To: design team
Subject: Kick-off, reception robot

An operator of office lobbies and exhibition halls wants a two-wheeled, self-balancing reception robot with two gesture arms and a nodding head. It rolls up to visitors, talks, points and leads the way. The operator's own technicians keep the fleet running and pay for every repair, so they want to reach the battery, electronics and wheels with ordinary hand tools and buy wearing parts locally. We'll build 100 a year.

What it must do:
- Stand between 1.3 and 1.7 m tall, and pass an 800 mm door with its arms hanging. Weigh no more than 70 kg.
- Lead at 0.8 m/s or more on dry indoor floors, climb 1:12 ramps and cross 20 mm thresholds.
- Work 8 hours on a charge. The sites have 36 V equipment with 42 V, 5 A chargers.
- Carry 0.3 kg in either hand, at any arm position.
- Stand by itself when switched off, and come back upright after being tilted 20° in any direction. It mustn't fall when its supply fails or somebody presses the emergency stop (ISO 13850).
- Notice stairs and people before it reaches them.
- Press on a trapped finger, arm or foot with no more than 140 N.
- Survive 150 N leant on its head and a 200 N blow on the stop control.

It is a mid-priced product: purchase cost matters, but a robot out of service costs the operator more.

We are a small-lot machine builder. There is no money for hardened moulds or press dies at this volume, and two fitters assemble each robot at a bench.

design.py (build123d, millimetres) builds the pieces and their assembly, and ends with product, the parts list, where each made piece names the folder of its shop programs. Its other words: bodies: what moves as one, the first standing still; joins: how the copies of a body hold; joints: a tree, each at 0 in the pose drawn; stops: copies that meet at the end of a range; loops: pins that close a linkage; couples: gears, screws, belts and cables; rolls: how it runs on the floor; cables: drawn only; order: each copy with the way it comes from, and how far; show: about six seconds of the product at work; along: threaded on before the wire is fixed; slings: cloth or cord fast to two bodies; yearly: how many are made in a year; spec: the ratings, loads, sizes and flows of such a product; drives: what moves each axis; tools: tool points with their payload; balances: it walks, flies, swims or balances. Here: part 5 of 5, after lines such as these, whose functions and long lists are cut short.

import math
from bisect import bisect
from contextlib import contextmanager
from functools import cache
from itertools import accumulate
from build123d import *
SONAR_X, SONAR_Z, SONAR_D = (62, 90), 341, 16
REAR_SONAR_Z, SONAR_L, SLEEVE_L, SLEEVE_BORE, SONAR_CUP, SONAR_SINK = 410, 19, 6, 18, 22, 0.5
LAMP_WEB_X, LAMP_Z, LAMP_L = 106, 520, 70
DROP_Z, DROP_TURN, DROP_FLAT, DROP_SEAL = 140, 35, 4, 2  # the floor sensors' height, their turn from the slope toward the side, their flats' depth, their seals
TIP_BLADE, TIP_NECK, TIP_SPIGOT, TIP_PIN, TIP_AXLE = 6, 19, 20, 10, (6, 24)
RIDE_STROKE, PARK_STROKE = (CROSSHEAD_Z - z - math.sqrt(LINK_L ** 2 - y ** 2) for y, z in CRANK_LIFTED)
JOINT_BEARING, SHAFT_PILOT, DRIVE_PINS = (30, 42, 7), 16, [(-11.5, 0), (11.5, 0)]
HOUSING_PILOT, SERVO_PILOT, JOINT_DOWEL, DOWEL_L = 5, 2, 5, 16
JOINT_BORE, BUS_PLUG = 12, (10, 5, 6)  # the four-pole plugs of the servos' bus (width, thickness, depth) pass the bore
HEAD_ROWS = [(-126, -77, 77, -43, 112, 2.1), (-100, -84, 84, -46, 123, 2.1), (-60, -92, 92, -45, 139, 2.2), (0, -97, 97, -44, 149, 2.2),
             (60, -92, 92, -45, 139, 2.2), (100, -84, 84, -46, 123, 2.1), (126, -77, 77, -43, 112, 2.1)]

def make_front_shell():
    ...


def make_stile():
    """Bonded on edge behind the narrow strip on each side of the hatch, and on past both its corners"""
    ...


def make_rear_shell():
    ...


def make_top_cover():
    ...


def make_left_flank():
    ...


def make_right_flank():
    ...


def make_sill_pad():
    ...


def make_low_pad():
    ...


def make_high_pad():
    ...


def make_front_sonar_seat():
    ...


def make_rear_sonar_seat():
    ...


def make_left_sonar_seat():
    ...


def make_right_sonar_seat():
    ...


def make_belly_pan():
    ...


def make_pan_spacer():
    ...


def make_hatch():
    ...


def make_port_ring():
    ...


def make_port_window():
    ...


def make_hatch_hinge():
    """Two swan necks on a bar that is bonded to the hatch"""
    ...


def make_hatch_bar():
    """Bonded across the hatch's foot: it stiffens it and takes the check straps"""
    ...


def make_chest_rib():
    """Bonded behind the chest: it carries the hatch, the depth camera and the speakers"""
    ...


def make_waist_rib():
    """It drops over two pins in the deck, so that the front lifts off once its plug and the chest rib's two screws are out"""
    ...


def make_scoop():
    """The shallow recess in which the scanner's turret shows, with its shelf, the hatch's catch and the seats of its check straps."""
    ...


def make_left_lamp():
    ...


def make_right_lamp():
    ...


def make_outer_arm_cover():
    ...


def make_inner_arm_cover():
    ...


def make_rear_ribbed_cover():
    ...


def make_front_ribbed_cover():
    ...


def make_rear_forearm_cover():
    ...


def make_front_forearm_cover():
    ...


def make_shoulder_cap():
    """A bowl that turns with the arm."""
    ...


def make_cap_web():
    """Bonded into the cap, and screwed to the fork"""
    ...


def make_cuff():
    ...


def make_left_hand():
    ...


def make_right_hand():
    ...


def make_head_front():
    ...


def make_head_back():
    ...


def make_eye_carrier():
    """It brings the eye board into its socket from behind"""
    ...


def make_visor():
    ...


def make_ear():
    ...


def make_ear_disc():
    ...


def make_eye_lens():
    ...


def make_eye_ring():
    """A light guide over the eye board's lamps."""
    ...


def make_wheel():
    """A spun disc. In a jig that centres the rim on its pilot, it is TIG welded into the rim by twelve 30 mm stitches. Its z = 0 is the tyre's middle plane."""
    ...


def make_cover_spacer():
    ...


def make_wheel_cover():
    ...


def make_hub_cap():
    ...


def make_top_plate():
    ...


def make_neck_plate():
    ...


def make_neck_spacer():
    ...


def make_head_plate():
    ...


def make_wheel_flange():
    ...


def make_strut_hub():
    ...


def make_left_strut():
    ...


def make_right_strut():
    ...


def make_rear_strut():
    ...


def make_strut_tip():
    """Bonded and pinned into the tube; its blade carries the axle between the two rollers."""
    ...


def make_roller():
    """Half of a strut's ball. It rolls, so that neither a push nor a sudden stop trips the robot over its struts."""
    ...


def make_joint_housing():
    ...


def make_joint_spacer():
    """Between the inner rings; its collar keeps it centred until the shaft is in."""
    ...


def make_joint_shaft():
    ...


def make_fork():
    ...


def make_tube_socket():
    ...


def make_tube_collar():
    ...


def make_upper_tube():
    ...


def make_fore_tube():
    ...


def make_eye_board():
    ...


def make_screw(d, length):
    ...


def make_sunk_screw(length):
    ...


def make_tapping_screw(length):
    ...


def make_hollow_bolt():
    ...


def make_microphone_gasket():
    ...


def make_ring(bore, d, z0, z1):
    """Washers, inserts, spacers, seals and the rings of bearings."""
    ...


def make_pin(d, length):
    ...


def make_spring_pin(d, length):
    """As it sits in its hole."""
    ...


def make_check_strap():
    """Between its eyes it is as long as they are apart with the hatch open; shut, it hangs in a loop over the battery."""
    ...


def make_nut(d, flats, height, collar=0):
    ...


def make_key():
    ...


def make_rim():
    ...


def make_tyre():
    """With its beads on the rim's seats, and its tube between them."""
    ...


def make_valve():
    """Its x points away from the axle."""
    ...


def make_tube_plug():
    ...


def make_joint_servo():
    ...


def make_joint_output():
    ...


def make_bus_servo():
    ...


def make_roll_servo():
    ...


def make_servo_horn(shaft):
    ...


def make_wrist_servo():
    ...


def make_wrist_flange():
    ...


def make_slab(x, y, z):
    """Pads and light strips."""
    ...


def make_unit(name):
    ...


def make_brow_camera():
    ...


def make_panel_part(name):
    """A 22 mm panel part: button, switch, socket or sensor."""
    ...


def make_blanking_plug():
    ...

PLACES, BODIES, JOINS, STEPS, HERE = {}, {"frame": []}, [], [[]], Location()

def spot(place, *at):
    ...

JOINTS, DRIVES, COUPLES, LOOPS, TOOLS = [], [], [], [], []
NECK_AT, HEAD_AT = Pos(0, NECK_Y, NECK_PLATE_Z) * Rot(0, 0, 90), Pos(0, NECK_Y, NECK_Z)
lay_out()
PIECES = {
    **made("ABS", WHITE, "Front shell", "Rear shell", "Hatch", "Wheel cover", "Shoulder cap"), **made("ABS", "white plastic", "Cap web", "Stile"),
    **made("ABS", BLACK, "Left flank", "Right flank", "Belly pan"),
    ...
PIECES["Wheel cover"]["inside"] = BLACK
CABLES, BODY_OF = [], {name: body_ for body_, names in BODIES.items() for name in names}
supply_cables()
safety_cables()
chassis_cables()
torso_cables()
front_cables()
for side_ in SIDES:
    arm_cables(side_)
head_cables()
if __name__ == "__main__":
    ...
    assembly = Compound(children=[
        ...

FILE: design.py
        *[place * make_top_plate() for place in PLACES["Top plate"]],  # Top plate
        *[place * make_neck_spacer() for place in PLACES["Neck spacer"]],  # Neck spacer
        *[place * make_joint_shaft() for place in PLACES["Joint shaft"]],  # Joint shaft
        *[place * make_pin(4, 12) for place in PLACES["Pin 4x12"]],  # Pin 4x12
        *[place * make_fork() for place in PLACES["Fork"]],  # Fork
        *[place * make_ring(JOINT_BORE, SHAFT_PILOT + 0.5, 0, 3) for place in PLACES["Cable bush"]],  # Cable bush
        *[place * make_bus_servo() for place in PLACES["Bus servo"]],  # Bus servo
        *[place * make_servo_horn(10) for place in PLACES["Servo horn"]],  # Servo horn
        *[place * make_roll_servo() for place in PLACES["Roll servo"]],  # Roll servo
        *[place * make_servo_horn(20) for place in PLACES["Roll horn"]],  # Roll horn
        *[place * make_screw(3, 10) for place in PLACES["Screw M3x10"]],  # Screw M3x10
        *[place * make_joint_housing() for place in PLACES["Joint housing"]],  # Joint housing
        *[place * make_pin(JOINT_DOWEL, DOWEL_L) for place in PLACES["Pin 5x16"]],  # Pin 5x16
        *[place * make_joint_spacer() for place in PLACES["Joint spacer"]],  # Joint spacer
        *[place * make_ring(34.4, 42, 0, 7) for place in PLACES["6806 outer ring"]],  # 6806 outer ring
        *[place * make_ring(30, 33.8, 0, 7) for place in PLACES["6806 inner ring"]],  # 6806 inner ring
        *[place * make_neck_plate() for place in PLACES["Neck plate"]],  # Neck plate
        *[place * make_joint_servo() for place in PLACES["Neck servo"]],  # Neck servo
        *[place * make_joint_output() for place in PLACES["Neck output"]],  # Neck output
        *[place * make_hollow_bolt() for place in PLACES["Hollow bolt"]],  # Hollow bolt
        *[place * make_left_flank() for place in PLACES["Left flank"]],  # Left flank
        *[place * make_sill_pad() for place in PLACES["Sill pad"]],  # Sill pad
        *[place * make_low_pad() for place in PLACES["Low pad"]],  # Low pad
        *[place * make_high_pad() for place in PLACES["High pad"]],  # High pad
        *[place * make_left_sonar_seat() for place in PLACES["Left sonar seat"]],  # Left sonar seat
        *[place * make_right_sonar_seat() for place in PLACES["Right sonar seat"]],  # Right sonar seat
        *[place * make_front_sonar_seat() for place in PLACES["Front sonar seat"]],  # Front sonar seat
        *[place * make_rear_sonar_seat() for place in PLACES["Rear sonar seat"]],  # Rear sonar seat
        *[place * make_ring(SONAR_D - 0.4, SLEEVE_BORE + 0.2, 0, SLEEVE_L) for place in PLACES["Sonar sleeve"]],  # Sonar sleeve
        *[place * make_pin(SONAR_D, SONAR_L) for place in PLACES["Sonar"]],  # Sonar
        *[place * make_sunk_screw(20) for place in PLACES["Sunk screw M3x20"]],  # Sunk screw M3x20
        *[place * make_sunk_screw(25) for place in PLACES["Sunk screw M3x25"]],  # Sunk screw M3x25
        *[place * make_right_flank() for place in PLACES["Right flank"]],  # Right flank
        *[place * make_strut_hub() for place in PLACES["Strut hub"]],  # Strut hub
        *[place * make_left_strut() for place in PLACES["Left strut"]],  # Left strut
        *[place * make_spring_pin(5, 32) for place in PLACES["Spring pin 5x32"]],  # Spring pin 5x32
        *[place * make_tube_plug() for place in PLACES["Tube plug"]],  # Tube plug
        *[place * make_strut_tip() for place in PLACES["Strut tip"]],  # Strut tip
        *[place * make_spring_pin(3, 20) for place in PLACES["Spring pin 3x20"]],  # Spring pin 3x20
        *[place * make_pin(*TIP_AXLE) for place in PLACES["Pin 6x24"]],  # Pin 6x24
        *[place * make_roller() for place in PLACES["Roller"]],  # Roller
        *[place * make_ring(TIP_AXLE[0] - 0.04, 11, 0, 1.2) for place in PLACES["Push-on washer"]],  # Push-on washer
        *[place * make_rear_strut() for place in PLACES["Rear strut"]],  # Rear strut
        *[place * make_right_strut() for place in PLACES["Right strut"]],  # Right strut
        *[place * make_key() for place in PLACES["Key"]],  # Key
        *[place * make_wheel_flange() for place in PLACES["Wheel flange"]],  # Wheel flange
        *[place * make_ring(17, 45, 0, 6) for place in PLACES["Washer M16"]],  # Washer M16
        *[place * make_nut(16, 24, 14.8, 4.3) for place in PLACES["Locknut M16"]],  # Locknut M16
        *[place * make_wheel() for place in PLACES["Wheel"]],  # Wheel
        *[place * make_tyre() for place in PLACES["Tyre"]],  # Tyre
        *[place * make_rim() for place in PLACES["Rim"]],  # Rim
        *[place * make_valve() for place in PLACES["Valve"]],  # Valve
        *[place * make_cover_spacer() for place in PLACES["Cover spacer"]],  # Cover spacer
        *[place * make_screw(8, 16) for place in PLACES["Screw M8x16"]],  # Screw M8x16
        *[place * make_wheel_cover() for place in PLACES["Wheel cover"]],  # Wheel cover
        *[place * make_hub_cap() for place in PLACES["Hub cap"]],  # Hub cap
        *[place * make_sunk_screw(12) for place in PLACES["Sunk screw M3x12"]],  # Sunk screw M3x12
        *[place * make_tube_socket() for place in PLACES["Tube socket"]],  # Tube socket
        *[place * make_tube_collar() for place in PLACES["Tube collar"]],  # Tube collar
        *[place * make_upper_tube() for place in PLACES["Upper tube"]],  # Upper tube
        *[place * make_spring_pin(4, 32) for place in PLACES["Spring pin 4x32"]],  # Spring pin 4x32
        *[place * make_fore_tube() for place in PLACES["Fore tube"]],  # Fore tube
        *[place * make_wrist_servo() for place in PLACES["Wrist servo"]],  # Wrist servo
        *[place * make_wrist_flange() for place in PLACES["Wrist flange"]],  # Wrist flange
        *[place * make_outer_arm_cover() for place in PLACES["Outer arm cover"]],  # Outer arm cover
        *[place * make_inner_arm_cover() for place in PLACES["Inner arm cover"]],  # Inner arm cover
        *[place * make_tapping_screw(9.5) for place in PLACES["Tapping screw 2.9x9.5"]],  # Tapping screw 2.9x9.5
        *[place * make_rear_ribbed_cover() for place in PLACES["Rear ribbed cover"]],  # Rear ribbed cover
        *[place * make_front_ribbed_cover() for place in PLACES["Front ribbed cover"]],  # Front ribbed cover
        *[place * make_rear_forearm_cover() for place in PLACES["Rear forearm cover"]],  # Rear forearm cover
        *[place * make_front_forearm_cover() for place in PLACES["Front forearm cover"]],  # Front forearm cover
        *[place * make_cuff() for place in PLACES["Cuff"]],  # Cuff
        *[place * make_left_hand() for place in PLACES["Left hand"]],  # Left hand
        *[place * make_shoulder_cap() for place in PLACES["Shoulder cap"]],  # Shoulder cap
        *[place * make_cap_web() for place in PLACES["Cap web"]],  # Cap web
        *[place * make_joint_servo() for place in PLACES["Shoulder servo"]],  # Shoulder servo
        *[place * make_joint_output() for place in PLACES["Shoulder output"]],  # Shoulder output
        *[place * make_right_hand() for place in PLACES["Right hand"]],  # Right hand
        *[place * make_front_shell() for place in PLACES["Front shell"]],  # Front shell
        *[place * make_stile() for place in PLACES["Stile"]],  # Stile
        *[place * make_waist_rib() for place in PLACES["Waist rib"]],  # Waist rib
        *[place * make_ring(4, 5, -6, 0) for place in PLACES["Insert M4"]],  # Insert M4
        *[place * make_left_lamp() for place in PLACES["Left lamp"]],  # Left lamp
        *[place * make_slab(LAMP_L, 12, 3) for place in PLACES["Light strip"]],  # Light strip
        *[place * make_right_lamp() for place in PLACES["Right lamp"]],  # Right lamp
        *[place * make_scoop() for place in PLACES["Scoop"]],  # Scoop
        *[place * make_pin(10, 3) for place in PLACES["Magnet"]],  # Magnet
        *[place * make_unit("Scanner") for place in PLACES["Scanner"]],  # Scanner
        *[place * make_chest_rib() for place in PLACES["Chest rib"]],  # Chest rib
        *[place * make_hatch_hinge() for place in PLACES["Hatch hinge"]],  # Hatch hinge
        *[place * make_pin(4, 20) for place in PLACES["Pin 4x20"]],  # Pin 4x20
        *[place * make_unit("Speaker") for place in PLACES["Speaker"]],  # Speaker
        *[place * make_unit("Depth camera") for place in PLACES["Depth camera"]],  # Depth camera
        *[place * make_screw(3, 20) for place in PLACES["Screw M3x20"]],  # Screw M3x20
        *[place * make_hatch() for place in PLACES["Hatch"]],  # Hatch
        *[place * make_hatch_bar() for place in PLACES["Hatch bar"]],  # Hatch bar
        *[place * make_port_ring() for place in PLACES["Port ring"]],  # Port ring
        *[place * make_port_window() for place in PLACES["Port window"]],  # Port window
        *[place * make_check_strap() for place in PLACES["Check strap"]],  # Check strap
        *[place * make_ring(3.2, 7, 0, 0.5) for place in PLACES["Washer M3"]],  # Washer M3
        *[place * make_top_cover() for place in PLACES["Top cover"]],  # Top cover
        *[place * make_blanking_plug() for place in PLACES["Blanking plug"]],  # Blanking plug
        *[place * make_head_plate() for place in PLACES["Head plate"]],  # Head plate
        *[place * make_unit("Microphones") for place in PLACES["Microphones"]],  # Microphones
        *[place * make_microphone_gasket() for place in PLACES["Microphone gasket"]],  # Microphone gasket
        *[place * make_tapping_screw(16) for place in PLACES["Tapping screw 2.9x16"]],  # Tapping screw 2.9x16
        *[place * make_head_back() for place in PLACES["Head back"]],  # Head back
        *[place * make_head_front() for place in PLACES["Head front"]],  # Head front
        *[place * make_visor() for place in PLACES["Visor"]],  # Visor
        *[place * make_brow_camera() for place in PLACES["Brow camera"]],  # Brow camera
        *[place * make_eye_carrier() for place in PLACES["Eye carrier"]],  # Eye carrier
        *[place * make_eye_board() for place in PLACES["Eye board"]],  # Eye board
        *[place * make_eye_ring() for place in PLACES["Eye ring"]],  # Eye ring
        *[place * make_eye_lens() for place in PLACES["Eye lens"]],  # Eye lens
        *[place * make_ear() for place in PLACES["Ear"]],  # Ear
        *[place * make_ear_disc() for place in PLACES["Ear disc"]],  # Ear disc
        *[place * make_rear_shell() for place in PLACES["Rear shell"]],  # Rear shell
        *[place * make_sunk_screw(8) for place in PLACES["Sunk screw M3x8"]],  # Sunk screw M3x8
        *[place * make_belly_pan() for place in PLACES["Belly pan"]],  # Belly pan
        *[place * make_pan_spacer() for place in PLACES["Pan spacer"]],  # Pan spacer
        *[place * make_panel_part("Drop sensor") for place in PLACES["Drop sensor"]],  # Drop sensor
        *[place * make_ring(22, 28, 0, DROP_SEAL) for place in PLACES["Sensor seal"]],  # Sensor seal
        *[place * make_screw(4, 45) for place in PLACES["Screw M4x45"]],  # Screw M4x45
    ])

product = {
    "name": "Two-wheeled reception robot", "yearly": 100, "pieces": PIECES, "bodies": BODIES,
    # Every screw into metal that has no locknut is bought with a locking patch.
    "joins": JOINS, "joints": JOINTS, "couples": COUPLES, "loops": LOOPS,
    "stops": [{"joint": "hatch", "at": 0, "between": ["Magnet-2", "Magnet-1"]}],
    "slings": [[f"Check strap-{k}", "frame", "hatch"] for k in (1, 2)],  # they come taut before the hinge would meet the shell
    # The wheel drivers limit motor and gearing, which could give 26 and 65 N m, to the listed torques.
    "drives": DRIVES, "tools": TOOLS, "balances": True, "order": STEPS[0],
    # Rails. Every cable holds both leads of its circuit; signal cables carry their supply too. All that leaves the battery passes the fuse box.
    #   36 V, 40 A: battery (protection board, thermistor), 40 A fuse, the contactor's first pole, wheel drivers; red 9 and 8 mm cables.
    #   36 V, 15 A: 15 A fuse, the contactor's second pole, servo converter; red 7 mm cables.
    #   36 V, 5 A: 5 A fuse, main switch, logic converter; the fuse box's hold relay bridges the switch; red 5 mm cables.
    #   42 V, 5 A: charge socket, blocking diode, 7.5 A fuse, battery; the socket's contacts are dead without the charger; red 5 mm cables.
    #   24 V, 15 A: servo converter to the power board (12.7 A with all at work); red 7 mm cable.
    #   24 V, 6 A: 10 A fuse on the power board, reserve, parking actuator. The reserve is a standby battery of 28 Wh; setting the struts down takes 48 J,
    #     and holding both wheel brakes open takes 20 W. It feeds the brakes by a 3 A fuse in the fuse box; red 3 mm cable.
    #   12 V, 10 A: logic converter to the computer (3 A) and the balance board (1 A: contactor's coil 0.5, safety relay 0.2, hold relay 0.1, the rest 0.2).
    #     The board's 5 mm lead and its 10 A plug bear all that the converter gives; a 2 A fuse behind the plug guards its tracks and the leads that leave it.
    #   5 V, 3 A: the computer's USB ports. The balance board makes 5 V for sonars and drop sensors, and 3.3 V for itself.
    # Wheel motors (15 A rated, 30 A peak): a wheel driver each, fed by a red 8 mm cable; phases and spring brake by the orange 8 mm cable, from the driver's
    #   brake output; Hall sensors and encoder by the 5 mm cable. The balance board commands each driver over a 4 mm CAN cable.
    #   The reserve feeds both drivers' brake release inputs (3 mm cables) by the actuator's position contact (3 mm cable), so the brakes can close
    #   only once the struts are all but down; it opens before the rollers bear, on soft tyres too. The release button bridges that contact: while it is
    #   held, a dead robot is pushed on its wheels and rollers.
    # Arm servos (3.5 A an arm, 5 A fuse) and neck servos (1.5 A, 3 A fuse), each with its own driver and encoder, the shoulders' with their brake output too:
    #   three 24 V RS-485 chains from the power board, 3 mm cables. The computer is their master, over the 4 mm bus cable. Their plugs pass the hollow
    #   shoulder and neck shafts; in the arms they lie outside the tubes, and are plugged from the side before the covers close.
    # Parking actuator (4 A, its current limited for 440 N, cuts off when it stalls): two relays on the power board, 5 mm cable; the balance board works them over the link cable. With both
    #   relays dead the reserve runs the struts down, so any loss of the 24 V parks the robot without the controller: it coasts, leans onto one pair of
    #   rollers, is set upright in 0.5 s and then braked, if 440 N is enough (to be tested: the brakes stay open if it stalls short of that). The actuator stops at its limit switch, or by its cut-off when the rollers bear, as they do up
    #   to 8 mm early on soft tyres. Its potentiometer and cut-off signal reach the balance board by a 3 mm cable: balancing ends only once the rollers
    #   bear, and struts that meet something higher up are lifted again. The lift button lies in the actuator's lead and reverses it: while it is held,
    #   the reserve lifts the struts of a dead robot off a foot.
    # Stop button: both contacts go to the safety relay (4 mm cable). Its instant contact tells the balance board (4 mm cable), which halts in 1.2 s,
    #   lowers the arms and sets the struts down in 0.5 s. Its two delayed contacts lie in the contactor's coil (3 mm cable) and open after 2 s whatever
    #   the controller does: wheels, arms and neck are cut off, and the brakes of wheels and shoulders close. A watchdog drops the coil if the controller hangs.
    # Main switch: its second pole tells the balance board, by the power board and the link cable, that the key is off. The board keeps the hold relay
    #   in (3 mm cable) until it has parked and the computer is down.
    # Fans and light strips (24 V): their own plugs on the power board, 2.5 mm cables.
    # Sonars: four one-wire chains (front, rear, each flank) from the balance board, which also carries the inertial sensor; a fifth has the drop sensors.
    # Scanner, depth camera and port camera: USB cables to the computer. Speakers: its amplifier, 2.5 mm cables.
    # Front: scanner, depth camera, speakers, light strips and front sonars pass one keyed plug behind the hatch; no lead runs from it to a flank.
    # Stairs: the port camera sees the floor from 0.75 m ahead of the axle to 3 m, wider than the track; the halt from 1 m/s takes 0.6 m. The drop sensors
    #   guard the tyres' tracks near by. Backward, in turns and over floor that the camera hasn't seen it drives at 0.3 m/s, and halts in 0.1 m.
    # Head: one USB cable through the neck to the microphones, whose hub feeds the brow camera and whose lamp outputs feed the eye boards.
    #   Its upper end is a 1.25 mm pitch plug, 7.5 x 4.2, which passes the neck's bore beside the servo's lead.
    "cables": CABLES,
    "rolls": {"along": [0, -1, 0], "wheels": [["left wheel", "Tyre-1"], ["right wheel", "Tyre-2"]]},
    "show": [
        {"move": {"parking rod": round(RIDE_STROKE, 2)}, "seconds": 0.5},
        {"move": {"roll": 500, "neck": 25}, "seconds": 1.5},
        {"light": True, "seconds": 0.3},
        {"move": {"right shoulder": 80, "right upper arm": 20, "right forearm": 85, "right hand": 60, "neck": -15, "head": -10}, "seconds": 1.4},
        {"move": {"right upper arm": 45, "right hand": -10, "head": 15}, "seconds": 0.6},
        {"move": {"right shoulder": 20, "right upper arm": 0, "right forearm": 60, "right hand": 0, "left shoulder": 55, "left upper arm": 45, "left forearm": 55, "left hand": -60,
                  "neck": 50, "head": 0}, "seconds": 1.4},
        {"move": {"right shoulder": 0, "right forearm": 0, "left shoulder": 0, "left upper arm": 0, "left forearm": 0, "left hand": 0, "neck": 0, "roll": 0}, "seconds": 1.4},
        {"move": {"parking rod": 0}, "seconds": 0.5},
    ],
    # Loads: half its weight on a strut when it is pushed to its tipping point, and on each lifting eye; a blow on the stop button, a hand leant on its head.
    "spec": {"grams": 55000, "volts": 36, "run_hours": 8,
             "loads": [{"on": "Strut tip-1", "newtons": 300, "way": [0, 0, 1]}, {"on": "Eye bolt-1", "newtons": 310, "way": [0, 0, 1]}, {"on": "Stop button-1", "newtons": 200, "way": [0, -1, 0]},
                       {"on": "Head back-1", "newtons": 150, "way": [0, 0, -1], "at": spot(HEAD_AT, 0, 2, HEAD_ROWS[3][4])}]},
}
